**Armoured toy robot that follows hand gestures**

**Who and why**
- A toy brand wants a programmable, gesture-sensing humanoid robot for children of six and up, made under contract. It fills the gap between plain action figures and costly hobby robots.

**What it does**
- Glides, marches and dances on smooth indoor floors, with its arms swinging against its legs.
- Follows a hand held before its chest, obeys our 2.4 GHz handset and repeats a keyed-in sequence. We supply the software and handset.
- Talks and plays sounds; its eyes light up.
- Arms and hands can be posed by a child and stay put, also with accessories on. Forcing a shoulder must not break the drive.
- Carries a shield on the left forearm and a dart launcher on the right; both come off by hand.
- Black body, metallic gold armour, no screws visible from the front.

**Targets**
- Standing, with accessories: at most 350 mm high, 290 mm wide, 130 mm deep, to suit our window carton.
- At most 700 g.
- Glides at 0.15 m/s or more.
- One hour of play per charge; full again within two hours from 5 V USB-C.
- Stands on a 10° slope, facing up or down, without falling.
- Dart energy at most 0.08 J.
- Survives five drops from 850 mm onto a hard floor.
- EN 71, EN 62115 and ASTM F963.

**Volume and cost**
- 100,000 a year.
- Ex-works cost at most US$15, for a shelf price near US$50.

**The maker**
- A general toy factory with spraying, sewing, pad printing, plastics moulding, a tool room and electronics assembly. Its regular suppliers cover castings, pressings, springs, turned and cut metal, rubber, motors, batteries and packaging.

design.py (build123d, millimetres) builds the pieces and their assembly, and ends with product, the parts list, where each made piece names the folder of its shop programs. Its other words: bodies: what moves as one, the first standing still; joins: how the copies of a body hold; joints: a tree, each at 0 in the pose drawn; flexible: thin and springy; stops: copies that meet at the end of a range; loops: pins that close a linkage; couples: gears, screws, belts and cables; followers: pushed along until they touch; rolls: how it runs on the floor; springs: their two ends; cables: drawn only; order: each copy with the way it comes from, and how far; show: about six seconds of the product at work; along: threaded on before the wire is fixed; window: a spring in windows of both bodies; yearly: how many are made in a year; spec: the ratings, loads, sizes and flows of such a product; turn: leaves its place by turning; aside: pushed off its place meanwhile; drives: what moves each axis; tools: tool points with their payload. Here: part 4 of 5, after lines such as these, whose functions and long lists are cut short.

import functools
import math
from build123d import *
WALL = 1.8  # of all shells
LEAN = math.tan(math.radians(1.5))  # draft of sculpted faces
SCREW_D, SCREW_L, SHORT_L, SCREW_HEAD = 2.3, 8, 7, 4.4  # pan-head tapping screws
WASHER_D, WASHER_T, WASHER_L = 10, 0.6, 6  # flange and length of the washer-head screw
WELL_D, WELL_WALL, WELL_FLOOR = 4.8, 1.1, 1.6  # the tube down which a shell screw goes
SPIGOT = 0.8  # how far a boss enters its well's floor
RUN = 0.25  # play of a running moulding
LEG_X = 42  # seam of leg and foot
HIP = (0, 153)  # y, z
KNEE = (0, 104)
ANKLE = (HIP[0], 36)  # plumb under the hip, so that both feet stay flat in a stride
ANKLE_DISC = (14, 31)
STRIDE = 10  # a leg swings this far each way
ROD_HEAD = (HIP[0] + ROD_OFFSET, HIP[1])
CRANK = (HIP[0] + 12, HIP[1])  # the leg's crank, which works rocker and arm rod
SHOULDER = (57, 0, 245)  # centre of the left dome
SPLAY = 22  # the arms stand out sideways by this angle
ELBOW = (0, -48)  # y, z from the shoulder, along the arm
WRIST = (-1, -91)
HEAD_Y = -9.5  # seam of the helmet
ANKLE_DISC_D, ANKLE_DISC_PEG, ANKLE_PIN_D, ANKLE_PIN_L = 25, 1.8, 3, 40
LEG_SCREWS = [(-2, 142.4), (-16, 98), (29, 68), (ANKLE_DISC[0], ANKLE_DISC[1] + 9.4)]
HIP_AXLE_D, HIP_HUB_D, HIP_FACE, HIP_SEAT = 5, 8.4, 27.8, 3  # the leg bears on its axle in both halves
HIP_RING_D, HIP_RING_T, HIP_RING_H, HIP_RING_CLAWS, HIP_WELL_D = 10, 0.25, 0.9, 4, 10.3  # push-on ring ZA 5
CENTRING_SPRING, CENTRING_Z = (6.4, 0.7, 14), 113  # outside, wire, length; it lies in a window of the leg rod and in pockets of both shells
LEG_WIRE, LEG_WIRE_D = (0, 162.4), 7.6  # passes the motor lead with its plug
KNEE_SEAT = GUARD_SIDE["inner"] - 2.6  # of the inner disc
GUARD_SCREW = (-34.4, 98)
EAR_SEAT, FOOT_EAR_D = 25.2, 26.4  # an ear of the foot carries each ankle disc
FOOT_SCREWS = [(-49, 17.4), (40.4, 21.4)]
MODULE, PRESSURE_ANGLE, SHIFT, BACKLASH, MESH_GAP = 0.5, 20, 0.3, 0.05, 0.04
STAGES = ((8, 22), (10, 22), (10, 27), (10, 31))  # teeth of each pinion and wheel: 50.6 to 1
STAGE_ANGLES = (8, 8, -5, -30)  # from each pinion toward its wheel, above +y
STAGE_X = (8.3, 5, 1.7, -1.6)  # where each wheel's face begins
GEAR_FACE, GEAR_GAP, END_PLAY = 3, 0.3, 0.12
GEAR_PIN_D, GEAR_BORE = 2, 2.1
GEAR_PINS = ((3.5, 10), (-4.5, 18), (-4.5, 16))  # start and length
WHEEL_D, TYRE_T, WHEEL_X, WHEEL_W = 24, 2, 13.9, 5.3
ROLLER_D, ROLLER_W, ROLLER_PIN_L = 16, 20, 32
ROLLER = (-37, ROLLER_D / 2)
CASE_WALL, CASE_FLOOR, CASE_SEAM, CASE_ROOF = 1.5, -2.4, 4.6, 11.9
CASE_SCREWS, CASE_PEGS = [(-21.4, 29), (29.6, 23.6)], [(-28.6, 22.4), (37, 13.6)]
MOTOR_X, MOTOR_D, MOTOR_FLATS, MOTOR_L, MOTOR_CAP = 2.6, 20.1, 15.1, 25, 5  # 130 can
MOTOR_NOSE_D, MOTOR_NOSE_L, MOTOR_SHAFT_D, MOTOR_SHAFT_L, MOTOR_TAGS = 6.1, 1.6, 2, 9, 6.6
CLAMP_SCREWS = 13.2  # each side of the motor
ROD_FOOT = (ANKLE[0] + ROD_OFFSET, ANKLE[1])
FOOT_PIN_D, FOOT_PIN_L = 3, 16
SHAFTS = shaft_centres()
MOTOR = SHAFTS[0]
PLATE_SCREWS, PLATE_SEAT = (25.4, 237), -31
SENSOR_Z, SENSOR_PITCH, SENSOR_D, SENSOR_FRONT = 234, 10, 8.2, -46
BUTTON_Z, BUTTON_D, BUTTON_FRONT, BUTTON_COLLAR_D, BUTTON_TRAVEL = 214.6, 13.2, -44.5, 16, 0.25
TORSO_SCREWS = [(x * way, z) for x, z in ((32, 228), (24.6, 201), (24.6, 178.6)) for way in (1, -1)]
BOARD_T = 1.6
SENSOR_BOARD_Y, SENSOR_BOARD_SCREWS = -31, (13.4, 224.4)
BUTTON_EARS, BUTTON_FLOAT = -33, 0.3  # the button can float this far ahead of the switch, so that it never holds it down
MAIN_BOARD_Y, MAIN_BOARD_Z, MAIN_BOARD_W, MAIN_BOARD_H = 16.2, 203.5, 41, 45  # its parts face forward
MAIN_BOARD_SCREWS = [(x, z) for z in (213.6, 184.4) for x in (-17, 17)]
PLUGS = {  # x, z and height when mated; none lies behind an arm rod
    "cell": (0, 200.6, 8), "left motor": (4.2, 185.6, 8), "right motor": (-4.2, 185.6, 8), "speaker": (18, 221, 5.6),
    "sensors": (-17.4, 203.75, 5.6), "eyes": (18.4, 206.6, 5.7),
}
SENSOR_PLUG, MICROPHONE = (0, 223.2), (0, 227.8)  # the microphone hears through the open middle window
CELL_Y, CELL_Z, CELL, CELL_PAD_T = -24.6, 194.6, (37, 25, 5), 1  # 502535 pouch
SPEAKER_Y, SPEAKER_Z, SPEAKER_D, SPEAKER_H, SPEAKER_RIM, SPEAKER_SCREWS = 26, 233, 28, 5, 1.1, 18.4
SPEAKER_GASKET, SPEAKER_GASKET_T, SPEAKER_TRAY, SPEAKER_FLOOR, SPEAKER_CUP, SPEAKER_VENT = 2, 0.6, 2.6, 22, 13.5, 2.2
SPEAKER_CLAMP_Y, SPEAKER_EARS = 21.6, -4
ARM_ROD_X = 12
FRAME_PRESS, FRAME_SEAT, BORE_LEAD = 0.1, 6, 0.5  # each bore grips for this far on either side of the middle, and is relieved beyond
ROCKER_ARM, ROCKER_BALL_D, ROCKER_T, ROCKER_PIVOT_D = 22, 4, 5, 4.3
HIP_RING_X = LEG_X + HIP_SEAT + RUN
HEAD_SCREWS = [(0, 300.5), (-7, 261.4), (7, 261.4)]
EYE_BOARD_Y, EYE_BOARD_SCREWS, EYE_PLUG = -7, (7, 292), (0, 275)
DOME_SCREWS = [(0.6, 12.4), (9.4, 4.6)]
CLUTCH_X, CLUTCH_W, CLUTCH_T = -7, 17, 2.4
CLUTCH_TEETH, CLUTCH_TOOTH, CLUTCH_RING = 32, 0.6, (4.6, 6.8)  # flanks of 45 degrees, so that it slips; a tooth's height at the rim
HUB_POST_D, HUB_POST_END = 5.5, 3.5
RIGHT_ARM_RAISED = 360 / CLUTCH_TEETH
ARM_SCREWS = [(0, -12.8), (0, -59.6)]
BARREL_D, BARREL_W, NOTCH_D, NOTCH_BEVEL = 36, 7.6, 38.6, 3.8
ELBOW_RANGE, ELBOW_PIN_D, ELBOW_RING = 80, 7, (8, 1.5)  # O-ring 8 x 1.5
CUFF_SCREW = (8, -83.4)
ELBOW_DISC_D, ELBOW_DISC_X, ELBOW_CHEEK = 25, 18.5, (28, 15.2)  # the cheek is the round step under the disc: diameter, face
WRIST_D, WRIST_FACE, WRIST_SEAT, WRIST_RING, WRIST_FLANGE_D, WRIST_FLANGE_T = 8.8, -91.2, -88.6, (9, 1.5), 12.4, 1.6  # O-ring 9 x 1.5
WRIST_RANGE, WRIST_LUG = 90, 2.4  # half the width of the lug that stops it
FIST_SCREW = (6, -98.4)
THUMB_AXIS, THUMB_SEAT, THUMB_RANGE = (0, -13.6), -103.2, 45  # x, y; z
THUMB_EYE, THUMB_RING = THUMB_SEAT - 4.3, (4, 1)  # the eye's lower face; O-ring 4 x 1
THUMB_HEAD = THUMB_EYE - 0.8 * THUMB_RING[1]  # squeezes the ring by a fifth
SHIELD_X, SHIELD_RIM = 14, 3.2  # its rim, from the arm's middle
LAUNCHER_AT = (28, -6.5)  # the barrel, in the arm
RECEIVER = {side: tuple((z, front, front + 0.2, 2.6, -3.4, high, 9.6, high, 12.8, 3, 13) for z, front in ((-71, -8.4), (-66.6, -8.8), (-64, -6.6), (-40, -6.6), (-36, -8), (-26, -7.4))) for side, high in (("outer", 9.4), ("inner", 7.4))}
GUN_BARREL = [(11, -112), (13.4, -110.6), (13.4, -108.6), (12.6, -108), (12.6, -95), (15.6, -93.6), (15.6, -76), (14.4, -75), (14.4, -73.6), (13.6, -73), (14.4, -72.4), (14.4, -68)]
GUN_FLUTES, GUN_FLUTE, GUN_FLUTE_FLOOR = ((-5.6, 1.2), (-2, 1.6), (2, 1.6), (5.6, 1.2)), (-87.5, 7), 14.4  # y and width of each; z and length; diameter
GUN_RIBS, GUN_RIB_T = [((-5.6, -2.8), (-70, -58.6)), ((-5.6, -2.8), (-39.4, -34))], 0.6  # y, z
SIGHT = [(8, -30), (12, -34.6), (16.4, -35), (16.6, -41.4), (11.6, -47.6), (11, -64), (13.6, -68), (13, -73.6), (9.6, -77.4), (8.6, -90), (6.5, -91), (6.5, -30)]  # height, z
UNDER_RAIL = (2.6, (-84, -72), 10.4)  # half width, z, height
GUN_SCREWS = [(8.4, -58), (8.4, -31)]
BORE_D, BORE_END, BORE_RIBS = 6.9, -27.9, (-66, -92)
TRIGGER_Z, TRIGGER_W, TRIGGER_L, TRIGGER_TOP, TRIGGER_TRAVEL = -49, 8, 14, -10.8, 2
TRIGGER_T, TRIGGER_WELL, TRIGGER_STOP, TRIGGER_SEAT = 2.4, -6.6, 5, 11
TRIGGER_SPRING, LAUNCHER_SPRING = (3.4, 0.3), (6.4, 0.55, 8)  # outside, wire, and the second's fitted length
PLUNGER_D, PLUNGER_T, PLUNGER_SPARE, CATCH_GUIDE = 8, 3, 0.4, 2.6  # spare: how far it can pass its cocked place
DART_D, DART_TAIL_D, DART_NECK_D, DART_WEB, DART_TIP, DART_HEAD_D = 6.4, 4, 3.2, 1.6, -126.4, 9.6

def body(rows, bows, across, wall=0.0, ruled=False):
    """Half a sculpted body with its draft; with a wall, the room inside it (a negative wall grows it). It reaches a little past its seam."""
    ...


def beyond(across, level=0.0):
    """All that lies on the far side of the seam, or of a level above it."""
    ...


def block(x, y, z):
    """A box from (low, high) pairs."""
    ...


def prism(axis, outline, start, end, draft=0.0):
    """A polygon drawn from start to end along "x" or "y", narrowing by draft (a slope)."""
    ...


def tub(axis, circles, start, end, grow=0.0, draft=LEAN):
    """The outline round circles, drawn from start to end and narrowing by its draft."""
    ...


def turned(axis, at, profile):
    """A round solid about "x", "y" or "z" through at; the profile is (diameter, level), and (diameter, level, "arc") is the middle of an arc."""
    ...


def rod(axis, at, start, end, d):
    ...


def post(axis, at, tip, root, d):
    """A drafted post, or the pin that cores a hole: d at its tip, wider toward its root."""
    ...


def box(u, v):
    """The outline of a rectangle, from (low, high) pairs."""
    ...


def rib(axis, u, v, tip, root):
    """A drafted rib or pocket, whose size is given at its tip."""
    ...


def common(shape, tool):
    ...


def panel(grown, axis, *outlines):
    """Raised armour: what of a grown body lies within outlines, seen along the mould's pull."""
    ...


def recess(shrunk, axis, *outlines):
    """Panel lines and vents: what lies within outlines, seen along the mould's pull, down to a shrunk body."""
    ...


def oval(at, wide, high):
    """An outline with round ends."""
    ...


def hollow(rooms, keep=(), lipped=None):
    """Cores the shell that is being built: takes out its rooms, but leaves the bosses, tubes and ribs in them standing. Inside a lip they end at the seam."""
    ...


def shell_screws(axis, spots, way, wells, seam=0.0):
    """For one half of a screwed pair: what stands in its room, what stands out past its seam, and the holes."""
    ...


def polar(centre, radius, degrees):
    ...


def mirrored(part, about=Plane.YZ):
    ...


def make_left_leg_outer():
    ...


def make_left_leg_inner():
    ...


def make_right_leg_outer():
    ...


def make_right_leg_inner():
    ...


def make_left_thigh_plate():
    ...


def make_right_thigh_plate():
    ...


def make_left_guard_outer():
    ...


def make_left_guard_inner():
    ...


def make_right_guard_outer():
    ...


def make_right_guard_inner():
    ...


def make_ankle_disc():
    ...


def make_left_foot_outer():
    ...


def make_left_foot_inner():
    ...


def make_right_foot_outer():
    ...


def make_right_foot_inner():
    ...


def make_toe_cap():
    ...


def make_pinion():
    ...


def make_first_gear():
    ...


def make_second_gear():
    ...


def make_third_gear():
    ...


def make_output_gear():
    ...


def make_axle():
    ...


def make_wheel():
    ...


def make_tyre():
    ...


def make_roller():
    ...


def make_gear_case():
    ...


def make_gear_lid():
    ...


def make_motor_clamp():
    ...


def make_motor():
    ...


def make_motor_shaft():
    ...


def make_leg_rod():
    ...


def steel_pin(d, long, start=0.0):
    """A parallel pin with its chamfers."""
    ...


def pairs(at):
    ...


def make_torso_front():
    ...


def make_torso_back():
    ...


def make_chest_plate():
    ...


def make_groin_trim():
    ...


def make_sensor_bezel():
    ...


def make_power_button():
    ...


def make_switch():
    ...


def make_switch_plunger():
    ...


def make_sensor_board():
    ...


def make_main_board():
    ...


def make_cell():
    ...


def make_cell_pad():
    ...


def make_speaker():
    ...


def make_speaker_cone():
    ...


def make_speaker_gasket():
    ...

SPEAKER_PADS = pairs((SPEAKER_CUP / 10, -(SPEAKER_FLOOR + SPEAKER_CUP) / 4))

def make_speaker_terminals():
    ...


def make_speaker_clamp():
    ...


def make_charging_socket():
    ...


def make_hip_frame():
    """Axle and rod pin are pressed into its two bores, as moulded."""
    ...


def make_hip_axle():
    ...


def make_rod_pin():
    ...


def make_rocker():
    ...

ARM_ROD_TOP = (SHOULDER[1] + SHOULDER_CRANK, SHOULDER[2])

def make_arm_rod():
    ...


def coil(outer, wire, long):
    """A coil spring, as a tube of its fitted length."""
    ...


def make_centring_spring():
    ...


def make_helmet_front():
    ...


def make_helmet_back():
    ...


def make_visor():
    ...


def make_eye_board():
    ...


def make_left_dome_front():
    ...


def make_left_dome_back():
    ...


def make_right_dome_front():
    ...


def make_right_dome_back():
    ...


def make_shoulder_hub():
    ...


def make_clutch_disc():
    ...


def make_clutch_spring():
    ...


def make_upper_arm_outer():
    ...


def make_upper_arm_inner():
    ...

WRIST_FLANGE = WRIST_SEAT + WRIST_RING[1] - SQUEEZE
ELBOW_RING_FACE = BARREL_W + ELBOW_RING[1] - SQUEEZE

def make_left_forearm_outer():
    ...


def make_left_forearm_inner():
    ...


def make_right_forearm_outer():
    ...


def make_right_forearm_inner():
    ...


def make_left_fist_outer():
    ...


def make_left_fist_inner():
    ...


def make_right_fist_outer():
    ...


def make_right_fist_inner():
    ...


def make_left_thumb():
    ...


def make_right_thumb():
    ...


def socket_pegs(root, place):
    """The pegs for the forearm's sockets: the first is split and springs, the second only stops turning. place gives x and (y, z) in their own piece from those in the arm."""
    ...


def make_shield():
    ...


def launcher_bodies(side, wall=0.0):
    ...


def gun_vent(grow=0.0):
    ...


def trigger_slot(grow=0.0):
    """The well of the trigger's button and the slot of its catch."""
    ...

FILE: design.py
@functools.cache
def launcher_half(side):
    """One shell of the launcher, lying toward +x."""
    inner = side == "inner"
    keep, tips, holes = shell_screws("x", GUN_SCREWS, 1, inner)
    keep += [rib("x", (-9, 5.4), (z - 0.6, z + 0.6), -2, 12) for z in BORE_RIBS]
    keep.append(rib("x", (-9, TRIGGER_STOP - 0.06), (TRIGGER_Z - CATCH_GUIDE, TRIGGER_Z + CATCH_GUIDE), -2, 12))
    run, guide = (TRIGGER_Z + CATCH_GUIDE - 0.05, BORE_END + 1), PLUNGER_D / 2 + RUN
    keep += [rib("x", (-9, -guide), run, -2, 12), rib("x", (guide, guide + 1), run, -2, 12), rib("x", (-0.6, 0.6), run, guide, 12)]  # the plunger's guide
    keep.append(rib("x", (-9, TRIGGER_WELL + 1.4), (TRIGGER_Z - TRIGGER_L / 2 - 1.4, TRIGGER_Z + TRIGGER_L / 2 + 1.4), -2, 12))
    keep.append(rib("x", (TRIGGER_SEAT + 0.04, 14), (TRIGGER_Z - 2.2, TRIGGER_Z + 2.2), -2, 12))
    with BuildPart() as shell:
        for part in launcher_bodies(side):
            add(part)
        add(panel(body(RECEIVER[side], (0,) * 5, "limb", -GUN_RIB_T, True), "x", *(box(*span) for span in GUN_RIBS)))
        add(recess(rod("z", (0, 0), -100, -70, GUN_FLUTE_FLOOR), "x", *(oval((y, GUN_FLUTE[0]), wide, GUN_FLUTE[1]) for y, wide in GUN_FLUTES)), mode=Mode.SUBTRACT)
        add(tub("y", [((0, TRIGGER_Z + (TRIGGER_L - TRIGGER_W) / 2 * way), TRIGGER_W / 2 + 2) for way in (1, -1)], -3.4, TRIGGER_WELL - 2.2, draft=0.08))
        if inner:
            half, z, high = UNDER_RAIL
            add(prism("x", box((-half, half), z), 6, high, 0.2))
            mount = LAUNCHER_AT[0] - ELBOW_DISC_X
            add(prism("x", box((-LAUNCHER_AT[1] - 3.4, -LAUNCHER_AT[1] + 3.4), (ELBOW[1] - 7.5, ELBOW[1] + 7.5)), 7, mount, LEAN))
            add(socket_pegs(LAUNCHER_AT[0] - 6, lambda x, at: (LAUNCHER_AT[0] - x, (at[0] - LAUNCHER_AT[1], at[1]))))
        add(beyond("limb"), mode=Mode.SUBTRACT)
        if not inner:
            add(common(prism("y", SIGHT, -3, 3), prism("x", box((-1.9, 1.9), (-100, -20)), 5, 18, LEAN)))
        hollow(launcher_bodies(side, WALL), keep)
        if tips:
            add(tips)
        add([rod("z", (0, 0), -113, BORE_END, BORE_D), *trigger_slot()], mode=Mode.SUBTRACT)
        add([*holes, gun_vent()], mode=Mode.SUBTRACT)
    return shell.part


def make_launcher_inner():
    return launcher_half("inner")


def make_launcher_outer():
    return mirrored(launcher_half("outer"))


def make_trigger():
    under, eye = TRIGGER_WELL - TRIGGER_TRAVEL, (0, RUN - TRIGGER_TRAVEL)
    with BuildPart() as trigger:
        add(tub("y", [((0, (TRIGGER_L - TRIGGER_W) / 2 * way), TRIGGER_W / 2) for way in (1, -1)], under, TRIGGER_TOP, draft=0.3))
        with BuildSketch(Plane.XY.offset(-TRIGGER_T / 2)):
            with Locations(eye):
                Circle(BORE_D / 2 + 1.4)
            with Locations((0, (under + TRIGGER_STOP) / 2)):
                Rectangle(5, TRIGGER_STOP - under + 1)
            with Locations(eye):
                Circle(BORE_D / 2 + RUN, mode=Mode.SUBTRACT)
        extrude(amount=TRIGGER_T)
        add(turned("z", eye, [(BORE_D + 2 * RUN + 1.2, -TRIGGER_T / 2), (BORE_D + 2 * RUN, 1 - TRIGGER_T / 2)]), mode=Mode.SUBTRACT)  # lead-in for the dart's tail
        add(block((-2.5, 2.5), (TRIGGER_STOP, TRIGGER_STOP + 1.2), (-2.2, 2.2)))
        add(turned("y", (0, 0), [(2.6, TRIGGER_STOP + 1), (2.4, TRIGGER_STOP + 3.4)]))  # for its spring
    return trigger.part


TRIGGER_SPRING_L = TRIGGER_SEAT - TRIGGER_STOP - 1.2
PLUNGER_BACK = BORE_END - LAUNCHER_SPRING[2]
DART_TAIL = PLUNGER_BACK - PLUNGER_T
PLUNGER_STROKE = DART_TAIL - TRIGGER_Z - CATCH_GUIDE - 0.1


def make_trigger_spring():
    return coil(*TRIGGER_SPRING, TRIGGER_SPRING_L)


def make_launcher_spring():
    return coil(*LAUNCHER_SPRING)


def make_plunger():
    tip, stem = BORE_END - PLUNGER_SPARE, LAUNCHER_SPRING[0] - 2 * LAUNCHER_SPRING[1] - 0.3
    with BuildPart() as plunger:
        add(turned("z", (0, 0), [(PLUNGER_D, DART_TAIL), (PLUNGER_D - 0.1, PLUNGER_BACK), (stem, PLUNGER_BACK), (stem - 0.2, tip - 0.4), (stem - 1, tip)]))
        add(post("z", (0, 0), tip - 1.4, DART_TAIL - 1, stem - 2.8), mode=Mode.SUBTRACT)
    return plunger.part


def make_dart():
    catch, muzzle = TRIGGER_Z + TRIGGER_T / 2, GUN_BARREL[0][1] - 0.6
    neck = [(DART_D, catch + 1.6), (DART_D, catch), (DART_NECK_D, catch), (DART_NECK_D, catch - TRIGGER_T - 0.6), (DART_D, catch - TRIGGER_T - 3)]
    tail = [(DART_TAIL_D, DART_TAIL), (DART_D, DART_TAIL - 2.6)]  # its cone pushes the catch aside
    head = [(DART_D, muzzle), (DART_HEAD_D - 1, muzzle), (DART_HEAD_D, muzzle - 6), (7, DART_TIP + 1.8, "arc"), (0, DART_TIP)]
    web = DART_WEB / 2
    with BuildPart() as dart:
        add(turned("z", (0, 0), [*tail, *neck, *head]))
        for top, bottom in ((DART_TAIL - 2.8, catch + 1.6), (catch - TRIGGER_T - 4, muzzle + 1), (muzzle - 1.4, DART_TIP + 1.4)):
            flutes = [Wire.make_polygon([(x * u, y * v, top) for x, y in ((web, web + 0.05), (6, web - 0.05), (6, 6), (web, 6))]) for u in (1, -1) for v in (1, -1)]
            add([Solid.extrude(Face(flute), (0, 0, bottom - top)) for flute in flutes], mode=Mode.SUBTRACT)
    return dart.part


@functools.cache
def make_screw(long=SCREW_L):
    point = 0.8 * SCREW_D
    with BuildPart() as screw:
        add(turned("z", (0, 0), [(0.5, -long), (SCREW_D, point - long), (SCREW_D, 0), (SCREW_HEAD, 0), (SCREW_HEAD, 1.1), (2.9, 1.9)]))
        add([block((-1.1, 1.1), (-0.25, 0.25), (0.9, 2)), block((-0.25, 0.25), (-1.1, 1.1), (0.9, 2))], mode=Mode.SUBTRACT)
    return screw.part


def make_washer_screw():
    with BuildPart() as screw:
        add(make_screw(WASHER_L))
        add(rod("z", (0, 0), 0, WASHER_T, WASHER_D))
    return screw.part


def make_hip_ring():
    bore, root = HIP_AXLE_D - FRAME_PRESS, HIP_RING_D - 2.4
    with BuildPart() as ring:
        add(turned("z", (0, 0), [(HIP_RING_D, 0), (HIP_RING_D, HIP_RING_T), (root, HIP_RING_T), (bore, HIP_RING_H), (0, HIP_RING_H)]))
        add(turned("z", (0, 0), [(root, -1), (root, 0), (bore, HIP_RING_H - HIP_RING_T), (bore, HIP_RING_H + 1)]), mode=Mode.SUBTRACT)
        with PolarLocations(root / 4, HIP_RING_CLAWS):
            Box(root / 2, 1.4, 4, mode=Mode.SUBTRACT)
    return ring.part


def make_o_ring(inside, cord):
    with BuildPart() as ring:
        Torus((inside + cord) / 2, cord / 2)
    return ring.part


# ---- Placing

X, Y, Z = Vector(1, 0, 0), Vector(0, 1, 0), Vector(0, 0, 1)
SIDES = {"left": 1, "right": -1}
HANDS = tuple(SIDES.values())
SEAT = SPIGOT + WELL_FLOOR  # from a seam to the head of its screw
LEG = {s: Pos(LEG_X * s, 0, 0) for s in HANDS}
HUB = {1: Pos(*SHOULDER), -1: Pos(-SHOULDER[0], *SHOULDER[1:]) * Rot(0, 180, 0)}
DOME = {1: Pos(*SHOULDER), -1: Pos(-SHOULDER[0], *SHOULDER[1:]) * Rot(-RIGHT_ARM_RAISED, 0, 0)}
CLUTCH = {1: DOME[1], -1: DOME[-1] * Rot(0, 180, 0)}
ARM = {s: DOME[s] * Rot(0, -SPLAY * s, 0) for s in HANDS}
UPPER = {1: ARM[1], -1: ARM[-1] * Rot(0, 0, 180)}
GUN = ARM[-1] * Pos(-LAUNCHER_AT[0], LAUNCHER_AT[1], 0)
HEAD = Pos(0, HEAD_Y, 0)
SPEAKER = Plane((0, SPEAKER_Y, SPEAKER_Z), -X, Y).location
BOARD_BACKS = {"sensor": SENSOR_BOARD_Y + BOARD_T, "main": MAIN_BOARD_Y + BOARD_T, "eye": HEAD_Y + EYE_BOARD_Y + BOARD_T}


def on_x(x, at, way=1, turn=0.0):
    """The place at x on the axis through (y, z), with a piece's z along it."""
    return Plane((x, *at), (0, *polar((0, 0), 1, turn)), X * way).location


def on_y(y, at=(0, 0), way=1):
    """The place at y on the axis through (x, z), with a piece's z along it."""
    return Plane((at[0], y, at[1]), X, Y * way).location


def spanning(x, start, end):
    return on_x(x, start, 1, math.degrees(math.atan2(end[1] - start[1], end[0] - start[0])))


def gear_turns():
    """How far each shaft is turned for its teeth to mesh."""
    turns = [0]
    for (pinion, wheel), angle in zip(STAGES, STAGE_ANGLES):
        turns.append(angle + 180 + 180 / wheel - (turns[-1] - angle) * pinion / wheel)
    return turns


def on_shaft(k, x, way=1):
    return on_x(x, SHAFTS[k], way, gear_turns()[k])


if __name__ == "__main__":
    screw, short_screw = make_screw(), make_screw(SHORT_L)
    assembly = Compound(children=[
        make_torso_front(),  # Torso front-1
        make_torso_back(),  # Torso back-1
        *[on_y(SEAT, at) * screw for at in TORSO_SCREWS],  # Torso screw
        make_chest_plate(),  # Chest plate-1
        *[on_y(PLATE_SEAT + WELL_FLOOR, at) * short_screw for at in pairs(PLATE_SCREWS)],  # Chest plate screw
        make_groin_trim(),  # Groin trim-1
        Pos(0, 0, SENSOR_Z) * make_sensor_bezel(),  # Sensor bezel-1
        Pos(0, 0, BUTTON_Z) * make_power_button(),  # Power button-1
        on_y(SENSOR_BOARD_Y, (0, BUTTON_Z), -1) * make_switch(),  # Switch-1
        on_y(SENSOR_BOARD_Y, (0, BUTTON_Z), -1) * make_switch_plunger(),  # Switch plunger-1
        on_y(BOARD_BACKS["sensor"], way=-1) * make_sensor_board(),  # Sensor board-1
        *[on_y(BOARD_BACKS["sensor"], at) * short_screw for at in pairs(SENSOR_BOARD_SCREWS)],  # Sensor board screw
        on_y(CELL_Y, (0, CELL_Z)) * make_cell_pad(),  # Cell pad-1
        on_y(CELL_Y + CELL_PAD_T, (0, CELL_Z)) * make_cell(),  # Cell-1
        on_y(BOARD_BACKS["main"], way=-1) * make_main_board(),  # Main board-1
        *[on_y(MAIN_BOARD_Y, at, -1) * short_screw for at in MAIN_BOARD_SCREWS],  # Main board screw
        SPEAKER * make_speaker(),  # Speaker-1
        SPEAKER * make_speaker_cone(),  # Speaker cone-1
        SPEAKER * make_speaker_gasket(),  # Speaker gasket-1
        SPEAKER * make_speaker_terminals(),  # Speaker terminals-1
        SPEAKER * Pos(0, 0, SPEAKER_CLAMP_Y - SPEAKER_Y) * make_speaker_clamp(),  # Speaker clamp-1
        *[on_y(SPEAKER_CLAMP_Y - WELL_FLOOR, at, -1) * short_screw for at in pairs((SPEAKER_SCREWS, SPEAKER_Z + SPEAKER_EARS))],  # Speaker screw
        make_charging_socket(),  # Charging socket-1
        make_hip_frame(),  # Hip frame-1
        on_x(0, HIP) * make_hip_axle(),  # Hip axle-1
        on_x(0, ROD_HEAD) * make_rod_pin(),  # Rod pin-1
        *[on_x(HIP_RING_X * s, HIP, s) * make_hip_ring() for s in HANDS],  # Hip ring
        Pos(0, *CRANK) * make_rocker(),  # Rocker-1
        *[spanning(ARM_ROD_X * s, CRANK, ARM_ROD_TOP) * make_arm_rod() for s in HANDS],  # Arm rod
        HEAD * make_helmet_front(),  # Helmet front-1
        HEAD * make_helmet_back(),  # Helmet back-1
        *[HEAD * on_y(SEAT, at) * screw for at in HEAD_SCREWS],  # Helmet screw
        HEAD * make_visor(),  # Visor-1
        on_y(BOARD_BACKS["eye"], way=-1) * make_eye_board(),  # Eye board-1
        *[on_y(BOARD_BACKS["eye"], at) * short_screw for at in pairs(EYE_BOARD_SCREWS)],  # Eye board screw
        LEG[1] * make_left_leg_outer(),  # Left leg outer-1
        LEG[1] * make_left_leg_inner(),  # Left leg inner-1
        LEG[-1] * make_right_leg_outer(),  # Right leg outer-1
        LEG[-1] * make_right_leg_inner(),  # Right leg inner-1
        *[LEG[s] * on_x(-SEAT * s, at, -s) * screw for s in HANDS for at in LEG_SCREWS],  # Leg screw
        LEG[1] * make_left_thigh_plate(),  # Left thigh plate-1
        LEG[-1] * make_right_thigh_plate(),  # Right thigh plate-1
        LEG[1] * make_left_guard_outer(),  # Left guard outer-1
        LEG[1] * make_left_guard_inner(),  # Left guard inner-1
        LEG[-1] * make_right_guard_outer(),  # Right guard outer-1
        LEG[-1] * make_right_guard_inner(),  # Right guard inner-1
        *[LEG[s] * on_x(-SEAT * s, GUARD_SCREW, -s) * screw for s in HANDS],  # Guard screw
        *[LEG[s] * on_x(-(KNEE_SEAT + WELL_FLOOR) * s, KNEE, -s) * screw for s in HANDS],  # Knee screw
        *[LEG[s] * Pos(EAR_SEAT * way, *ANKLE_DISC) * Rot(0, 0, 90 - 90 * way) * make_ankle_disc() for s in HANDS for way in (s, -s)],  # Ankle disc
        *[LEG[s] * on_x(-ANKLE_PIN_L / 2, ANKLE) * steel_pin(ANKLE_PIN_D, ANKLE_PIN_L) for s in HANDS],  # Ankle pin
        *[LEG[s] * spanning(0, ROD_FOOT, ROD_HEAD) * make_leg_rod() for s in HANDS],  # Leg rod
        *[LEG[s] * Pos(0, ROD_HEAD[0], CENTRING_Z) * make_centring_spring() for s in HANDS],  # Centring spring
        LEG[1] * make_left_foot_outer(),  # Left foot outer-1
        LEG[1] * make_left_foot_inner(),  # Left foot inner-1
        LEG[-1] * make_right_foot_outer(),  # Right foot outer-1
        LEG[-1] * make_right_foot_inner(),  # Right foot inner-1
        *[LEG[s] * on_x(-SEAT * s, at, -s) * screw for s in HANDS for at in FOOT_SCREWS],  # Foot screw
        *[LEG[s] * make_toe_cap() for s in HANDS],  # Toe cap
        *[LEG[s] * on_x(0, ROLLER) * make_roller() for s in HANDS],  # Roller
        *[LEG[s] * on_x(-ROLLER_PIN_L / 2, ROLLER) * steel_pin(GEAR_PIN_D, ROLLER_PIN_L) for s in HANDS],  # Roller pin
        *[LEG[s] * make_gear_case() for s in HANDS],  # Gear case
        *[LEG[s] * make_gear_lid() for s in HANDS],  # Gear lid
        *[LEG[s] * on_x(CASE_SEAM + WELL_FLOOR, at) * screw for s in HANDS for at in CASE_SCREWS],  # Gear case screw
        *[LEG[s] * on_shaft(0, MOTOR_X) * make_motor() for s in HANDS],  # Motor
        *[LEG[s] * on_shaft(0, MOTOR_X) * make_motor_shaft() for s in HANDS],  # Motor shaft
        *[LEG[s] * on_shaft(0, MOTOR_X - MOTOR_L) * make_motor_clamp() for s in HANDS],  # Motor clamp
        *[LEG[s] * on_x(MOTOR_X - MOTOR_L - WELL_FLOOR, (MOTOR[0] + CLAMP_SCREWS * way, MOTOR[1]), -1) * screw for s in HANDS for way in (-1, 1)],  # Motor clamp screw
        *[LEG[s] * on_shaft(0, STAGE_X[0] - GEAR_GAP / 2) * make_pinion() for s in HANDS],  # Pinion
        *[LEG[s] * on_shaft(1, STAGE_X[0]) * make_first_gear() for s in HANDS],  # First gear
        *[LEG[s] * on_shaft(2, STAGE_X[1]) * make_second_gear() for s in HANDS],  # Second gear
        *[LEG[s] * on_shaft(3, STAGE_X[2]) * make_third_gear() for s in HANDS],  # Third gear
        *[LEG[s] * on_shaft(4, STAGE_X[3]) * make_output_gear() for s in HANDS],  # Output gear
        *[LEG[s] * on_shaft(1, GEAR_PINS[0][0]) * steel_pin(GEAR_PIN_D, GEAR_PINS[0][1]) for s in HANDS],  # First gear pin
        *[LEG[s] * on_shaft(2, GEAR_PINS[1][0]) * steel_pin(GEAR_PIN_D, GEAR_PINS[1][1]) for s in HANDS],  # Second gear pin
        *[LEG[s] * on_shaft(3, GEAR_PINS[2][0]) * steel_pin(GEAR_PIN_D, GEAR_PINS[2][1]) for s in HANDS],  # Third gear pin
        *[LEG[s] * on_x(GEAR_PINS[2][0], ROD_FOOT) * steel_pin(FOOT_PIN_D, FOOT_PIN_L) for s in HANDS],  # Foot pin
        *[LEG[s] * on_shaft(4, 0) * make_axle() for s in HANDS],  # Axle
        *[LEG[s] * on_shaft(4, WHEEL_X * way, way) * make_wheel() for s in HANDS for way in (1, -1)],  # Wheel
        *[LEG[s] * on_shaft(4, WHEEL_X * way, way) * make_tyre() for s in HANDS for way in (1, -1)],  # Tyre
        *[HUB[s] * make_shoulder_hub() for s in HANDS],  # Shoulder hub
        *[CLUTCH[s] * make_clutch_disc() for s in HANDS],  # Clutch disc
        *[HUB[s] * on_x(CLUTCH_X + CLUTCH_T, (0, 0)) * make_clutch_spring() for s in HANDS],  # Clutch spring
        *[HUB[s] * on_x(HUB_POST_END, (0, 0)) * make_washer_screw() for s in HANDS],  # Clutch screw
        DOME[1] * make_left_dome_front(),  # Left dome front-1
        DOME[1] * make_left_dome_back(),  # Left dome back-1
        DOME[-1] * make_right_dome_front(),  # Right dome front-1
        DOME[-1] * make_right_dome_back(),  # Right dome back-1
        *[DOME[s] * on_y(SEAT, (x * s, z)) * screw for s in HANDS for x, z in DOME_SCREWS],  # Dome screw
        *[UPPER[s] * make_upper_arm_outer() for s in HANDS],  # Upper arm outer
        *[UPPER[s] * make_upper_arm_inner() for s in HANDS],  # Upper arm inner
        *[UPPER[s] * on_x(-SEAT, at, -1) * screw for s in HANDS for at in ARM_SCREWS],  # Upper arm screw
        *[ARM[s] * on_x(-(BARREL_W + ELBOW_RING_FACE) / 2 * s, ELBOW) * make_o_ring(*ELBOW_RING) for s in HANDS],  # Elbow ring
        ARM[1] * make_left_forearm_outer(),  # Left forearm outer-1
        ARM[1] * make_left_forearm_inner(),  # Left forearm inner-1
        ARM[-1] * make_right_forearm_outer(),  # Right forearm outer-1
        ARM[-1] * make_right_forearm_inner(),  # Right forearm inner-1
        *[ARM[s] * on_x(-(ELBOW_RING_FACE + SEAT) * s, ELBOW, -s) * screw for s in HANDS],  # Elbow screw
        *[ARM[s] * on_x(-SEAT * s, CUFF_SCREW, -s) * screw for s in HANDS],  # Cuff screw
        *[ARM[s] * Pos(0, WRIST[0], (WRIST_SEAT + WRIST_FLANGE) / 2) * make_o_ring(*WRIST_RING) for s in HANDS],  # Wrist ring
        ARM[1] * make_left_fist_outer(),  # Left fist outer-1
        ARM[1] * make_left_fist_inner(),  # Left fist inner-1
        ARM[-1] * make_right_fist_outer(),  # Right fist outer-1
        ARM[-1] * make_right_fist_inner(),  # Right fist inner-1
        *[ARM[s] * on_x(-SEAT * s, FIST_SCREW, -s) * screw for s in HANDS],  # Fist screw
        ARM[1] * make_left_thumb(),  # Left thumb-1
        ARM[-1] * make_right_thumb(),  # Right thumb-1
        *[ARM[s] * Pos(*THUMB_AXIS, (THUMB_EYE + THUMB_HEAD) / 2) * make_o_ring(*THUMB_RING) for s in HANDS],  # Thumb ring
        ARM[1] * Pos(SHIELD_X, 0, 0) * make_shield(),  # Shield-1
        GUN * make_launcher_outer(),  # Launcher outer-1
        GUN * make_launcher_inner(),  # Launcher inner-1
        *[GUN * on_x(SEAT, at) * screw for at in GUN_SCREWS],  # Launcher screw
        GUN * Pos(0, 0, TRIGGER_Z) * make_trigger(),  # Trigger-1
        GUN * on_y(TRIGGER_SEAT, (0, TRIGGER_Z), -1) * make_trigger_spring(),  # Trigger spring-1
        GUN * Pos(0, 0, PLUNGER_BACK) * make_launcher_spring(),  # Launcher spring-1
        GUN * make_plunger(),  # Plunger-1
        GUN * make_dart(),  # Dart-1
    ])


# ---- The product's description

BLACK, GOLD, NATURAL = "#1c1c1e plastic", "#d2a343 paint", "#f0ece0 plastic"
TAPPING, SHORT_TAPPING = f"TAPPING {SCREW_D}x{SCREW_L}", f"TAPPING {SCREW_D}x{SHORT_L}"
MOTOR_NAME = "small brushed DC motor 130, 3.7 V, 9500 rpm, 4.4 ohm winding, 0.08 A free, suppressed (varistor ring, 100 nF)"
SWITCH_NAME = "tactile switch 6 x 6 x 4.3, surface mount, 1.6 N"
SPEAKER_NAME = "small loudspeaker 28 x 5, 8 ohm, 0.5 W"
WIRE_D = 0.9  # 28 AWG
GEARS = ("Pinion", "First gear", "Second gear", "Third gear", "Output gear")
SPINDLES = ("motor", "first gear", "second gear", "third gear", "wheels")


def made(material, finish, *names):
    return {name: {"folder": name.lower().replace(" ", "_"), "material": material, "finish": finish} for name in names}


def handed(*names):
    return [f"{side.title()} {name}" for name in names for side in SIDES]


def of(side, *names):
    """The copies on one side: a name in lower case is a handed piece, and (name, n) has n copies a side."""
    k, found = list(SIDES).index(side), []
    for name in names:
        name, count = (name, 1) if isinstance(name, str) else name
        found += [f"{side.title()} {name}-1"] if name.islower() else [f"{name}-{k * count + n + 1}" for n in range(count)]
    return found


def every(name, count):
    return [f"{name}-{n + 1}" for n in range(count)]


def point(place, *at):
    return [round(v, 3) for v in (place * Pos(*at)).position]


def way(place, direction):
    return [round(v, 5) for v in (place * Pos(direction)).position - place.position]


def put(copies, direction=None, travel=40):
    copies = [copies] if isinstance(copies, str) else copies
    return {"put": copies, "from": list(direction), "travel": travel} if direction else {"put": copies}


def hinge(name, on, moves, at, axis=X, **more):
    return {"name": name, "type": "hinge", "on": on, "moves": moves, "at": list(at), "axis": list(axis), **more}


def slide(name, on, moves, at, axis, travel, **more):
    return {**hinge(name, on, moves, at, axis, range=[0, travel], **more), "type": "slide"}


def side_bodies(side):
    copies = {
        "leg": (
            "leg outer",
            "leg inner",
            ("Leg screw", len(LEG_SCREWS)),
            "thigh plate",
            "guard outer",
            "guard inner",
            "Guard screw",
            "Knee screw",
            "Ankle pin",
            "Centring spring",
        ),
        "foot": (
            "foot outer", "foot inner", ("Foot screw", 2), "Toe cap", ("Ankle disc", 2), "Roller pin", "Gear case", "Gear lid",
            ("Gear case screw", 2), "Motor", "Motor clamp", ("Motor clamp screw", 2), "First gear pin",
            "Second gear pin", "Third gear pin", "Foot pin",
        ),
        "leg rod": ("Leg rod",),
        "roller": ("Roller",),
        "rotor": ("Motor shaft", "Pinion"),
        "first gear": ("First gear",),
        "second gear": ("Second gear",),
        "third gear": ("Third gear",),
        "axle": ("Output gear", "Axle", ("Wheel", 2), ("Tyre", 2)),
        "arm rod": ("Arm rod",),
        "hub": ("Shoulder hub", "Clutch screw", "Clutch spring"),
        "clutch": ("Clutch disc",),
        "upper arm": ("dome front", "dome back", ("Dome screw", 2), "Upper arm outer", "Upper arm inner", ("Upper arm screw", 2)),
        "forearm": ("forearm outer", "forearm inner", "Elbow screw", "Cuff screw", "Elbow ring"),
        "fist": ("fist outer", "fist inner", "Fist screw", "Wrist ring"),
        "thumb": ("thumb", "Thumb ring"),
    }
    return {f"{side} {name}": of(side, *names) for name, names in copies.items()}


def side_joins(side):
    wheels, tyres, discs = (of(side, (name, 2)) for name in ("Wheel", "Tyre", "Ankle disc"))
    joins = [
        [*of(side, "Pinion", "Motor shaft"), "press"],
        [*of(side, "Output gear", "Axle"), "press"],
        [*of(side, "thigh plate", "leg outer"), "glue"],
        [*of(side, "Toe cap", "foot outer"), "glue"],
        [*of(side, "Hip ring"), "Hip axle-1", "press"],
    ]
    joins += [[wheel, *of(side, "Axle"), "press"] for wheel in wheels]  # the hexagon carries the torque, and the foot keeps them on
    joins += [[tyre, wheel, "press"] for tyre, wheel in zip(tyres, wheels)]  # the tyres are stretched on
    return joins + [[disc, shell, "glue"] for disc, shell in zip(discs, of(side, "foot outer", "foot inner"))]


def side_joints(side):
    s, leg, arm = SIDES[side], LEG[SIDES[side]], ARM[SIDES[side]]
    torso, thigh_body, foot_body = "torso", f"{side} leg", f"{side} foot"
    movers = ("rotor", "first gear", "second gear", "third gear", "axle")
    return [
        # No motor sits at the hips: the feet roll opposite ways to swing them. Each centring spring gives 56 N mm from the middle on and 110 at full stride,
        # where the weight spreads a leg with 37; so the legs come together as soon as both motors run, and stay so up to 15 % between their speeds
        hinge(f"{side} hip", torso, thigh_body, point(leg, 0, *HIP), **({"range": [-STRIDE, STRIDE]} if s > 0 else {})),
        hinge(f"{side} ankle", thigh_body, foot_body, point(leg, 0, *ANKLE)),
        hinge(f"{side} leg rod", torso, f"{side} leg rod", point(leg, 0, *ROD_HEAD)),
        hinge(f"{side} roller", foot_body, f"{side} roller", point(leg, 0, *ROLLER)),
        *(hinge(f"{side} {name}", foot_body, f"{side} {mover}", point(leg, 0, *at)) for name, mover, at in zip(SPINDLES, movers, SHAFTS)),
        hinge(f"{side} arm rod", thigh_body, f"{side} arm rod", (ARM_ROD_X * s, *CRANK)),
        hinge(f"{side} arm swing", torso, f"{side} hub", point(HUB[s], CLUTCH_X, 0, 0)),
        # The clutch has no stop, so that no twist of the arm can harm the links
        hinge(f"{side} shoulder", f"{side} hub", f"{side} upper arm", point(HUB[s], CLUTCH_X, 0, 0), -X, holds_by=of(side, "Clutch disc", "Shoulder hub")),
        slide(f"{side} clutch", f"{side} upper arm", f"{side} clutch", point(HUB[s], CLUTCH_X, 0, 0), X * s, CLUTCH_TOOTH + 0.1),
        hinge(
            f"{side} elbow",
            f"{side} upper arm",
            f"{side} forearm",
            point(arm, 0, *ELBOW),
            way(arm, -X),
            range=[0, ELBOW_RANGE],
            holds_by=of(side, "Elbow ring", "Upper arm inner"),
        ),
        hinge(
            f"{side} wrist",
            f"{side} forearm",
            f"{side} fist",
            point(arm, 0, *WRIST),
            way(arm, Z * s),
            range=[-WRIST_RANGE, WRIST_RANGE],
            holds_by=of(side, "Wrist ring", "forearm outer"),
            **({"after": {"shield": PULL_OFF}} if s > 0 else {}),
        ),
        hinge(
            f"{side} thumb",
            f"{side} fist",
            f"{side} thumb",
            point(arm, *THUMB_AXIS, THUMB_SEAT - 2),
            way(arm, Z * s),
            range=[0, THUMB_RANGE],
            holds_by=of(side, "Thumb ring", "fist outer"),
        ),
    ]


def side_loops(side):
    s = SIDES[side]
    return [
        {"between": [f"{side} leg rod", f"{side} foot"], "at": [LEG_X * s, *ROD_FOOT], "axis": list(X)},
        {"between": [f"{side} arm rod", f"{side} hub"], "at": [ARM_ROD_X * s, *ARM_ROD_TOP], "axis": list(X)},
        {"between": [f"{side} leg", "rocker"], "type": "slot", "at": [ROCKER_ARM * s, *CRANK], "axis": list(Y), "along": list(X)},
    ]


def side_couples(side):
    stages = zip(SPINDLES, SPINDLES[1:], GEARS, GEARS[1:], STAGES)
    return [{
        "follows": f"{side} {fast}",
        "drive": f"{side} {slow}",
        "ratio": -wheel / pinion,
        "between": of(side, small, large),
    } for fast, slow, small, large, (pinion, wheel) in stages][::-1]


def side_stops(side):
    stops = [
        ("elbow", 0, "forearm outer", "Upper arm outer"),
        ("elbow", ELBOW_RANGE, "forearm outer", "Upper arm outer"),
        ("wrist", WRIST_RANGE, "fist outer", "forearm outer"),
        ("wrist", -WRIST_RANGE, "fist inner", "forearm inner"),
        ("thumb", 0, "thumb", "fist inner"),
        ("thumb", THUMB_RANGE, "thumb", "fist outer"),
    ]
    return [{"joint": f"{side} {joint}", "at": at, "between": of(side, *names)} for joint, at, *names in stops]

def leg_steps(side):
    """Gearbox, leg and foot, built aside."""
    out, (wheels, tyres, discs) = X * SIDES[side], (of(side, (name, 2)) for name in ("Wheel", "Tyre", "Ankle disc"))
    steps = [{"group": f"{side} motor", "steps": [put(of(side, "Motor", "Motor shaft")), put(of(side, "Pinion"), X, 10)]}]
    steps += [{"group": f"{side} wheel {k}", "steps": [put(wheel), put(tyre, X * sign, 10)]} for k, (wheel, tyre, sign) in enumerate(zip(wheels, tyres, (1, -1)))]
    gearbox = [put(of(side, "Gear case")), put(f"@{side} motor", -X), put(of(side, "Motor clamp"), -X, 10), put(of(side, ("Motor clamp screw", 2)), -X, 15)]
    gearbox += [
        put(of(side, "First gear pin", "Second gear pin", "Third gear pin", "Foot pin"), X, 25),
        *(put(of(side, name), X, 25) for name in (*GEARS[:0:-1], "Leg rod", "Gear lid")),
    ]
    gearbox += [put(of(side, ("Gear case screw", 2)), X, 20), put(of(side, "Axle"), X), put(f"@{side} wheel 0", X, 10), put(f"@{side} wheel 1", -X, 15)]
    leg = [put(of(side, "leg inner"), -out), put(of(side, "Ankle pin", "Centring spring"), out), put(of(side, "leg outer"), out), put(of(side, ("Leg screw", len(LEG_SCREWS))), -out)]
    leg += [
        put(of(side, "guard inner"), -out),
        put(of(side, "guard outer"), out),
        put(of(side, "Guard screw", "Knee screw"), -out),
    ]
    foot_steps = [
        put(of(side, "foot outer"), out),
        put(of(side, "Roller pin"), -out),
        put(of(side, "Roller"), -out),
        put(of(side, "foot inner"), -out),
        put(of(side, ("Foot screw", 2)), -out),
        put(of(side, "Toe cap"), -Y, 15),
        put(discs[0], out, 15),
        put(discs[1], -out, 15),
    ]
    return [*steps, {"group": f"{side} leg", "steps": [*gearbox, *leg, *foot_steps, put(of(side, "Arm rod"), -out, 15)]}]


def arm_steps(side):
    """Clutch, fist and arm, built aside."""
    s = SIDES[side]
    out, inward, back = way(ARM[s], X * s), way(ARM[s], -X * s), way(ARM[s], Y)
    clutch = [put(of(side, "Shoulder hub")), *(put(of(side, name), X * s, 20) for name in ("Clutch disc", "Clutch spring", "Clutch screw"))]
    opened = {"at": point(ARM[s], *THUMB_AXIS, THUMB_SEAT), "axis": way(ARM[s], Z * s), "angle": THUMB_RANGE + 15}  # its stop is on the other half
    # "opened": the rubber rings are stretched over the wrist's flange and the thumb's head
    hand = [
        put(of(side, "fist inner")),
        {**put(f"@{side} thumb", out, 25), "turn": opened},
        put(of(side, "fist outer"), out, 25),
        put(of(side, "Fist screw"), inward, 25),
        {"put": of(side, "Wrist ring"), "in_place": "opened"},
    ]
    upper = [put(of(side, "Upper arm outer")), put(of(side, "Upper arm inner"), inward, 15), put(of(side, ("Upper arm screw", 2)), inward, 20)]
    lower = [
        put(of(side, "forearm outer"), out),
        put(of(side, "Elbow ring"), inward, 10),
        put(f"@{side} fist", inward),
        put(of(side, "forearm inner"), inward),
        put(of(side, "Elbow screw", "Cuff screw"), inward, 25),
    ]
    dome = [put(of(side, "dome front"), way(ARM[s], -Y)), put(f"@{side} clutch", back), put(of(side, "dome back"), back), put(of(side, ("Dome screw", 2)), back)]
    thumb = [put(of(side, "thumb")), {"put": of(side, "Thumb ring"), "in_place": "opened"}]
    return [
        {"group": f"{side} clutch", "steps": clutch},
        {"group": f"{side} thumb", "steps": thumb},
        {"group": f"{side} fist", "steps": hand},
        {"group": f"{side} arm", "steps": upper + lower + dome},
    ]


def wires(colours, pitch, spread, *through, d=WIRE_D):
    """Wires side by side along one way. They lie a pitch apart along spread, unless a point gives its own pitch and spread."""
    cables = []
    for k, colour in enumerate(colours):
        share, points = k - (len(colours) - 1) / 2, []
        for carrier, at, heading, *own in through:
            step = own[1] * own[0] if own else spread * pitch
            points.append([carrier, [round(v, 2) for v in Vector(at) + step * share], list(heading)])
        cables.append({"d": d, "finish": f"{colour} plastic", "through": points})
    return cables


def at_plug(name, into=1):
    """Where the wires leave a mated plug on the main board."""
    x, z, high = PLUGS[name]
    return "torso", (x, MAIN_BOARD_Y - high, z), Y * into


def motor_wires(side):
    """Both gearboxes lie the same way round, so the red wire goes to the front tag of either motor."""
    s, leg, foot_body = SIDES[side], f"{side} leg", f"{side} foot"
    x, tags = LEG_X * s, MOTOR_X - MOTOR_L - 2.6
    loop = [((5, 2, 192), Z), ((6, 0, 209), Z), ((6, -5, 214), -Y), ((6, -10, 209), -Z), ((6, -8, 184), (0, 0.2, -1))]
    return wires(
        ("red", "black")[::s], 1, Y * s,
        (*at_plug(f"{side} motor", -1), 2, X * s), *(("torso", (u * s, y, z), heading, 1, X * s) for (u, y, z), heading in loop),
        ("torso", (6 * s, -1, 168), -Z, 1.2, (X + Y).normalized() * s),
        ("torso", (11.5 * s, *LEG_WIRE), X * s), (leg, (17 * s, *LEG_WIRE), X * s), (leg, (x - 12 * s, 4, 156), (0.6 * s, 0.3, -1)), (leg, (x - 7 * s, 6, 135), -Z), (leg, (x - 3.5 * s, 4.5, 111), -Z),
        (leg, (x - 7, 8, 78), (-0.2, 0, -1)), (leg, (x - 10, 1, 54), (-0.2, -0.4, -1)), (leg, (x - 13, -6.5, 41), (-0.3, -0.3, -1)), (foot_body, (x - 19, -9, 29), (-0.6, -0.5, -1)),
        (foot_body, (x + tags - 0.8, MOTOR[0], 23), (-0.3, 0, -1), 9, Y * s), (foot_body, (x + tags, MOTOR[0], MOTOR[1] + 1), -Z, 2 * MOTOR_TAGS, Y * s),
    )


def torso_wires():
    """Each lead to the main board, except the speaker's, has a loop of 50 mm or more, so that it is plugged in with the back shell held open; the loops lie clear of the arm rods."""
    top, pad = CELL_Z + CELL[1] / 2, SPEAKER * Pos(0, SPEAKER_PADS[0][1], -SPEAKER_TRAY - 1.3)
    cell = wires(
        ("red", "black", "white"),
        1,
        X,
        ("torso", (6, -21, top), Z, 2, X),
        ("torso", (3, -15, 220), (-0.3, 0.5, 1)),
        ("torso", (0, -8, 237), (0, 0.3, 1)),
        ("torso", (0, -2, 242), Y),
        ("torso", (0, 3, 236), -Z),
        ("torso", (0, 2, 207), -Z),
        (*at_plug("cell"), 2, X),
    )
    speaker = wires(
        ("red", "black"),
        1.2,
        X,
        ("torso", pad.position, -Y, 2 * SPEAKER_PADS[0][0], X),
        ("torso", (3, 19.2, 228), (0.5, -0.3, 1)),
        ("torso", (11, 12, 230), (1, -1, -0.2)),
        ("torso", (17, 6.6, 225), (0.4, 0, -1)),
        (*at_plug("speaker"), 1.5, Z),
        d=0.7,
    )
    colours = ("black", "white", "red", "orange", "yellow", "green", "blue")
    sensors = wires(
        colours,
        0.72,
        X,
        ("torso", (SENSOR_PLUG[0], BOARD_BACKS["sensor"] + PLUGS["sensors"][2], SENSOR_PLUG[1]), Y, 1.5, X),
        ("torso", (-3, -18, 232), (-0.5, 0.2, 1)),
        ("torso", (-12, -17, 237), -X, 0.72, Z),
        ("torso", (-19, -15, 226), -Z, 0.72, -X),
        ("torso", (-17.6, -14, 200), -Z, 0.72, -X),
        ("torso", (-17.6, -13, 189), -Z, 0.72, -X),
        ("torso", (-17.6, -8, 184), Y, 0.72, -X),
        ("torso", (-17.6, -2, 191), (0, 0.4, 1), 0.72, -X),
        ("torso", (-17.6, 4, 201), (0, 1, 0.6), 0.9, (-X - Z).normalized()),
        (*at_plug("sensors"), 1.5, -Z),
        d=0.7,
    )
    eyes = wires(
        ("yellow", "black"),
        1.25,
        X,
        ("torso", (EYE_PLUG[0], BOARD_BACKS["eye"] + 4.2, EYE_PLUG[1]), Y),
        ("torso", (0, -6, 269), -Z),
        ("torso", (0, HEAD_Y, 259), -Z),
        ("torso", (0, HEAD_Y, 251), -Z),
        ("torso", (7, -17, 239), (0.8, -0.3, -1)),
        ("torso", (18, -15, 222), -Z),
        ("torso", (18, -13, 188), -Z),
        ("torso", (18, -8, 183), Y),
        ("torso", (18, -3, 188), Z),
        ("torso", (18, 2, 203), (0, 0.7, 1)),
        (*at_plug("eyes"), 1.25, Z),
        d=0.7,
    )
    return cell + speaker + sensors + eyes


def each_side(listing):
    return [item for side in SIDES for item in listing(side)]


PULL_OFF = 14  # draws shield or launcher off its pegs
DART_STROKE = 80

product = {
    "name": "Gesture-sensing toy robot",
    "yearly": 100000,
    "pieces": {
        **made(
            "ABS", BLACK, "Torso front", "Torso back", "Helmet front", "Helmet back", "Sensor bezel", "Power button",
            "Upper arm outer", "Upper arm inner", "Shield", "Launcher outer", "Launcher inner",
        ),
        **made("ABS", BLACK, *handed("leg outer", "leg inner", "foot outer", "foot inner", "dome front", "dome back", "forearm outer", "forearm inner")),
        **made(
            "ABS",
            GOLD,
            "Chest plate",
            "Groin trim",
            "Ankle disc",
            "Toe cap",
            *handed("thigh plate", "guard outer", "guard inner", "fist outer", "fist inner", "thumb"),
        ),
        **made("ABS", BLACK, "Motor clamp", "Wheel"),
        **made("PA6", BLACK, "Gear case", "Gear lid"),  # their bores are the bearings of the acetal output gear
        **made("PA6", BLACK, "Hip frame"),
        **made("ABS", NATURAL, "Speaker clamp"),
        **made("acetal (POM)", NATURAL, *GEARS[1:], "Clutch disc", "Plunger"),
        **made("acetal (POM)", BLACK, "Leg rod", "Arm rod", "Rocker", "Roller", "Shoulder hub", "Trigger"),
        **made("PC", "#ffc81e plastic", "Visor"),
        **made("PP", BLACK, "Dart"),
        **made("TPE", "black rubber", "Tyre"),
        **made("mild steel S235", "steel", "Axle"),  # free of lead, as a finger reaches it
        **made("mild steel S235", "steel", "Hip axle"),  # soft enough for the claws of the push-on rings to bite
        **made("spring steel", "steel", "Rod pin", "Centring spring", "Clutch spring", "Trigger spring", "Launcher spring"),
        **made("FR4", "green", "Main board", "Sensor board", "Eye board"),
        **{f"{use} screw": {"bought": TAPPING} for use in (
            "Torso", "Helmet", "Leg", "Guard", "Knee", "Foot", "Gear case", "Motor clamp", "Dome", "Upper arm", "Elbow",
            "Cuff", "Fist", "Launcher",
        )},
        **{f"{use} screw": {"bought": SHORT_TAPPING} for use in ("Chest plate", "Sensor board", "Main board", "Eye board", "Speaker")},
        **{f"{gear} pin": {"bought": f"ISO2338 {GEAR_PIN_D}x{long}"} for gear, (_, long) in zip(GEARS[1:], GEAR_PINS)},
        "Roller pin": {"bought": f"ISO2338 {GEAR_PIN_D}x{ROLLER_PIN_L}"},
        "Ankle pin": {"bought": f"ISO2338 {ANKLE_PIN_D}x{ANKLE_PIN_L}"},
        "Foot pin": {"bought": f"ISO2338 {FOOT_PIN_D}x{FOOT_PIN_L}"},
        "Clutch screw": {
            "bought": f"washer-head tapping screw {SCREW_D} x {WASHER_L}, flange {WASHER_D}",
            "finish": "zinc steel",
            "material": "steel",
            "grams": 0.65,
            "threads": [{"male": True, "d": SCREW_D, "pitch": -1.035, "from": [0, 0, 0], "to": [0, 0, -WASHER_L]}],
        },
        "Hip ring": {"bought": f"push-on retaining ring ZA {HIP_AXLE_D}, {HIP_RING_D} x {HIP_RING_T}, for a shaft without a groove", "finish": "black steel", "material": "spring steel", "grams": 0.1},
        "Thumb ring": {"bought": "ORING {}x{}".format(*THUMB_RING)},
        "Elbow ring": {"bought": "ORING {}x{}".format(*ELBOW_RING)},
        "Wrist ring": {"bought": "ORING {}x{}".format(*WRIST_RING)},
        "Motor": {"bought": MOTOR_NAME, "finish": "zinc steel", "material": "steel", "grams": 16.6},
        "Motor shaft": {"bought": MOTOR_NAME, "finish": "steel", "material": "steel", "grams": 0.3},
        "Pinion": {"bought": f"motor pinion, 8 teeth, module 0.5, profile shift +{SHIFT} (5.3 over the tips), for a 2 mm shaft", "finish": NATURAL, "material": "acetal (POM)", "grams": 0.05},
        "Switch": {"bought": SWITCH_NAME, "finish": "black plastic", "material": "PA6", "grams": 0.25},
        "Switch plunger": {"bought": SWITCH_NAME, "finish": "grey plastic", "material": "pom", "grams": 0.025},
        "Cell": {
            "bought": "lithium polymer cell 502535, 3.7 V, 350 mAh, rated 5 C, with protection board (3 A), thermistor and keyed plug",
            "finish": "aluminium",
            "material": "aluminium",
            "grams": 8.5,
        },
        "Cell pad": {"bought": "double-sided foam tape pad 29 x 19 x 1", "finish": "grey foam", "material": "foam", "grams": 0.1},
        "Speaker": {"bought": SPEAKER_NAME, "finish": "zinc steel", "material": "zinc steel", "grams": 5.2},
        "Speaker cone": {"bought": SPEAKER_NAME, "finish": "black", "material": "paper or polyester film", "grams": 0.16, "flexible": True},
        "Speaker gasket": {"bought": SPEAKER_NAME, "finish": "grey", "material": "grey board", "grams": 0.08},
        "Speaker terminals": {"bought": SPEAKER_NAME, "finish": "green", "material": "epoxy board with solder pads", "grams": 0.03},
        "Charging socket": {"bought": "USB-C receptacle, 6 pins, upright, through-hole, 8.8 high, 5 V, 3 A", "finish": "steel", "material": "steel", "grams": 0.9},
    },
    "bodies": {
        "torso": ["Torso front-1"],
        "rocker": ["Rocker-1"],
        "button": ["Power button-1", "Switch plunger-1"],
        **side_bodies("left"),
        **side_bodies("right"),
        "shield": ["Shield-1"],
        "launcher": ["Launcher outer-1", "Launcher inner-1", *every("Launcher screw", 2), "Trigger spring-1", "Launcher spring-1"],
        "trigger": ["Trigger-1"],
        "plunger": ["Plunger-1"],
        "dart": ["Dart-1"],
    },
    "joins": [
        ["Groin trim-1", "Torso front-1", "glue"],
        ["Cell pad-1", "Torso front-1", "glue"],
        ["Cell-1", "Cell pad-1", "glue"],  # the pad is self-adhesive on both faces
        ["Charging socket-1", "Main board-1", "solder"],  # by its six pins and the four legs of its shell
        ["Switch-1", "Sensor board-1", "solder"],
        ["Hip axle-1", "Hip frame-1", "press"],
        ["Rod pin-1", "Hip frame-1", "press"],  # axle and pin are also captive between the two legs
        *each_side(side_joins),
    ],
    "joints": [
        *each_side(side_joints),
        {
            "name": "rocker",
            "type": "turn-slide",
            "on": "torso",
            "moves": "rocker",
            "at": [0, *CRANK],
            "axis": list(Y),
            "range": {"slide": [-0.3, 0.1], "turn": [-6, 6]},
        },
        slide("button", "torso", "button", (0, BUTTON_EARS, BUTTON_Z), Y, BUTTON_TRAVEL),
        # Shield and launcher hold by the sprung prongs of a split peg, about 3 N
        slide(
            "shield",
            "left forearm",
            "shield",
            point(ARM[1], ELBOW_DISC_X, *ELBOW),
            way(ARM[1], X),
            PULL_OFF,
            comes_out=True,
            holds_by=["Shield-1", "Left forearm outer-1"],
        ),
        slide(
            "launcher",
            "right forearm",
            "launcher",
            point(ARM[-1], -ELBOW_DISC_X, *ELBOW),
            way(ARM[-1], -X),
            PULL_OFF,
            comes_out=True,
            holds_by=["Launcher inner-1", "Right forearm outer-1"],
        ),
        slide("trigger", "launcher", "trigger", point(GUN, 0, 0, TRIGGER_Z), way(GUN, Y), TRIGGER_TRAVEL),
        {**slide("plunger", "launcher", "plunger", point(GUN, 0, 0, DART_TAIL), way(GUN, -Z), PLUNGER_STROKE), "range": [-PLUNGER_SPARE, PLUNGER_STROKE]},
        slide(
            "dart",
            "launcher",
            "dart",
            point(GUN, 0, 0, TRIGGER_Z),
            way(GUN, -Z),
            DART_STROKE,
            comes_out=True,
            after={"trigger": TRIGGER_TRAVEL},
            holds_by=["Trigger-1", "Dart-1"],
        ),
    ],
    "stops": [
        *({"joint": "left hip", "at": at, "between": ["Left leg inner-1", "Rod pin-1"]} for at in (-STRIDE, STRIDE)),
        *each_side(side_stops),
        {"joint": "plunger", "at": PLUNGER_STROKE, "between": ["Plunger-1", "Launcher inner-1"]},
        *({"joint": "trigger", "at": at, "between": ["Trigger-1", "Launcher inner-1"]} for at in (0, TRIGGER_TRAVEL)),
    ],
    "loops": each_side(side_loops),
    "couples": each_side(side_couples),
    "followers": [
        *({"joint": f"{side} clutch", "between": of(side, "Clutch disc", "Shoulder hub"), "toward": -1} for side in SIDES),
        {"joint": "plunger", "between": ["Plunger-1", "Dart-1"], "toward": 1},
    ],
    "springs": [
        *({
            "copy": of(side, "Centring spring")[0],
            "from": [f"{side} leg", point(LEG[s], 0, ROD_HEAD[0], CENTRING_Z)],
            "to": [f"{side} leg rod", point(LEG[s], 0, ROD_HEAD[0], CENTRING_Z + CENTRING_SPRING[2])],
            "window": True,
        } for side, s in SIDES.items()),
        *({
            "copy": of(side, "Clutch spring")[0],
            "from": [f"{side} hub", point(HUB[s], HUB_POST_END, 0, 0)],
            "to": [f"{side} clutch", point(HUB[s], CLUTCH_X + CLUTCH_T, 0, 0)],
        } for side, s in SIDES.items()),
        {
            "copy": "Trigger spring-1",
            "from": ["launcher", point(GUN, 0, TRIGGER_SEAT, TRIGGER_Z)],
            "to": ["trigger", point(GUN, 0, TRIGGER_SEAT - TRIGGER_SPRING_L, TRIGGER_Z)],
        },
        {"copy": "Launcher spring-1", "from": ["launcher", point(GUN, 0, 0, BORE_END)], "to": ["plunger", point(GUN, 0, 0, PLUNGER_BACK)]},
    ],
    "rolls": {
        "along": list(-Y),
        "wheels": [wheel for side in SIDES for wheel in ([f"{side} wheels", of(side, ("Tyre", 2))[0]], [f"{side} roller", *of(side, "Roller")])],
    },
    "drives": [{"joint": f"{side} wheels", "by": of(side, "Motor", "Motor shaft"), "rated": 0.02, "peak": 0.06, "speed": 1030} for side in SIDES],
    # The fists grip nothing; the load is that of shield or launcher, which sit on the forearms
    "tools": [{"on": of(side, "fist outer")[0], "at": point(ARM[s], 0, WRIST[0], -104), "payload_kg": 0.02} for side, s in SIDES.items()],
    # Rails. VUSB: 5 V, 0.26 A, from the charging socket J2 to the TP4056 charger, which reads the cell's thermistor and lights the charging lamp (3 mA).
    # VBAT: 3.7 V, from the protected cell through the plug BT1 (2 A) to the charger, the on/off latch and its load switch; 10 uA when off.
    # VSYS: VBAT behind the load switch, to motor bridges, speaker and regulator. Gliding with sound 0.32 A (motors 2 x 0.11, logic 0.05, speaker 0.05),
    # stepping 0.44 A, in play 0.35 A or less: an hour from 350 mAh. At most 1.6 A (4.5 C), as both motors start during a loud sound.
    # +3V3: 0.05 A, from the MCP1700 to controller, sound memory, radio, sensors and eyes.
    # Motors: a bridge of four transistors each; the winding holds a stall to 0.7 A. Each has its own resettable fuse (holds 0.25 A, trips at 0.5 A,
    # which is under the stall current), its plug J3 (left) or J4 (right) and two wires down the leg. Both stay off while the cell charges.
    # Speaker: pulses from the controller through one transistor and J5. Emitters, 38 kHz receiver, microphone and power switch: the seven-way lead on J6.
    # Eyes: a controller pin through J7 and two wires in the neck.
    # The chest button toggles the latch, and so cuts the drives without the controller, which can only switch off. Its program is not part of this design.
    "cables": [*each_side(motor_wires), *torso_wires()],
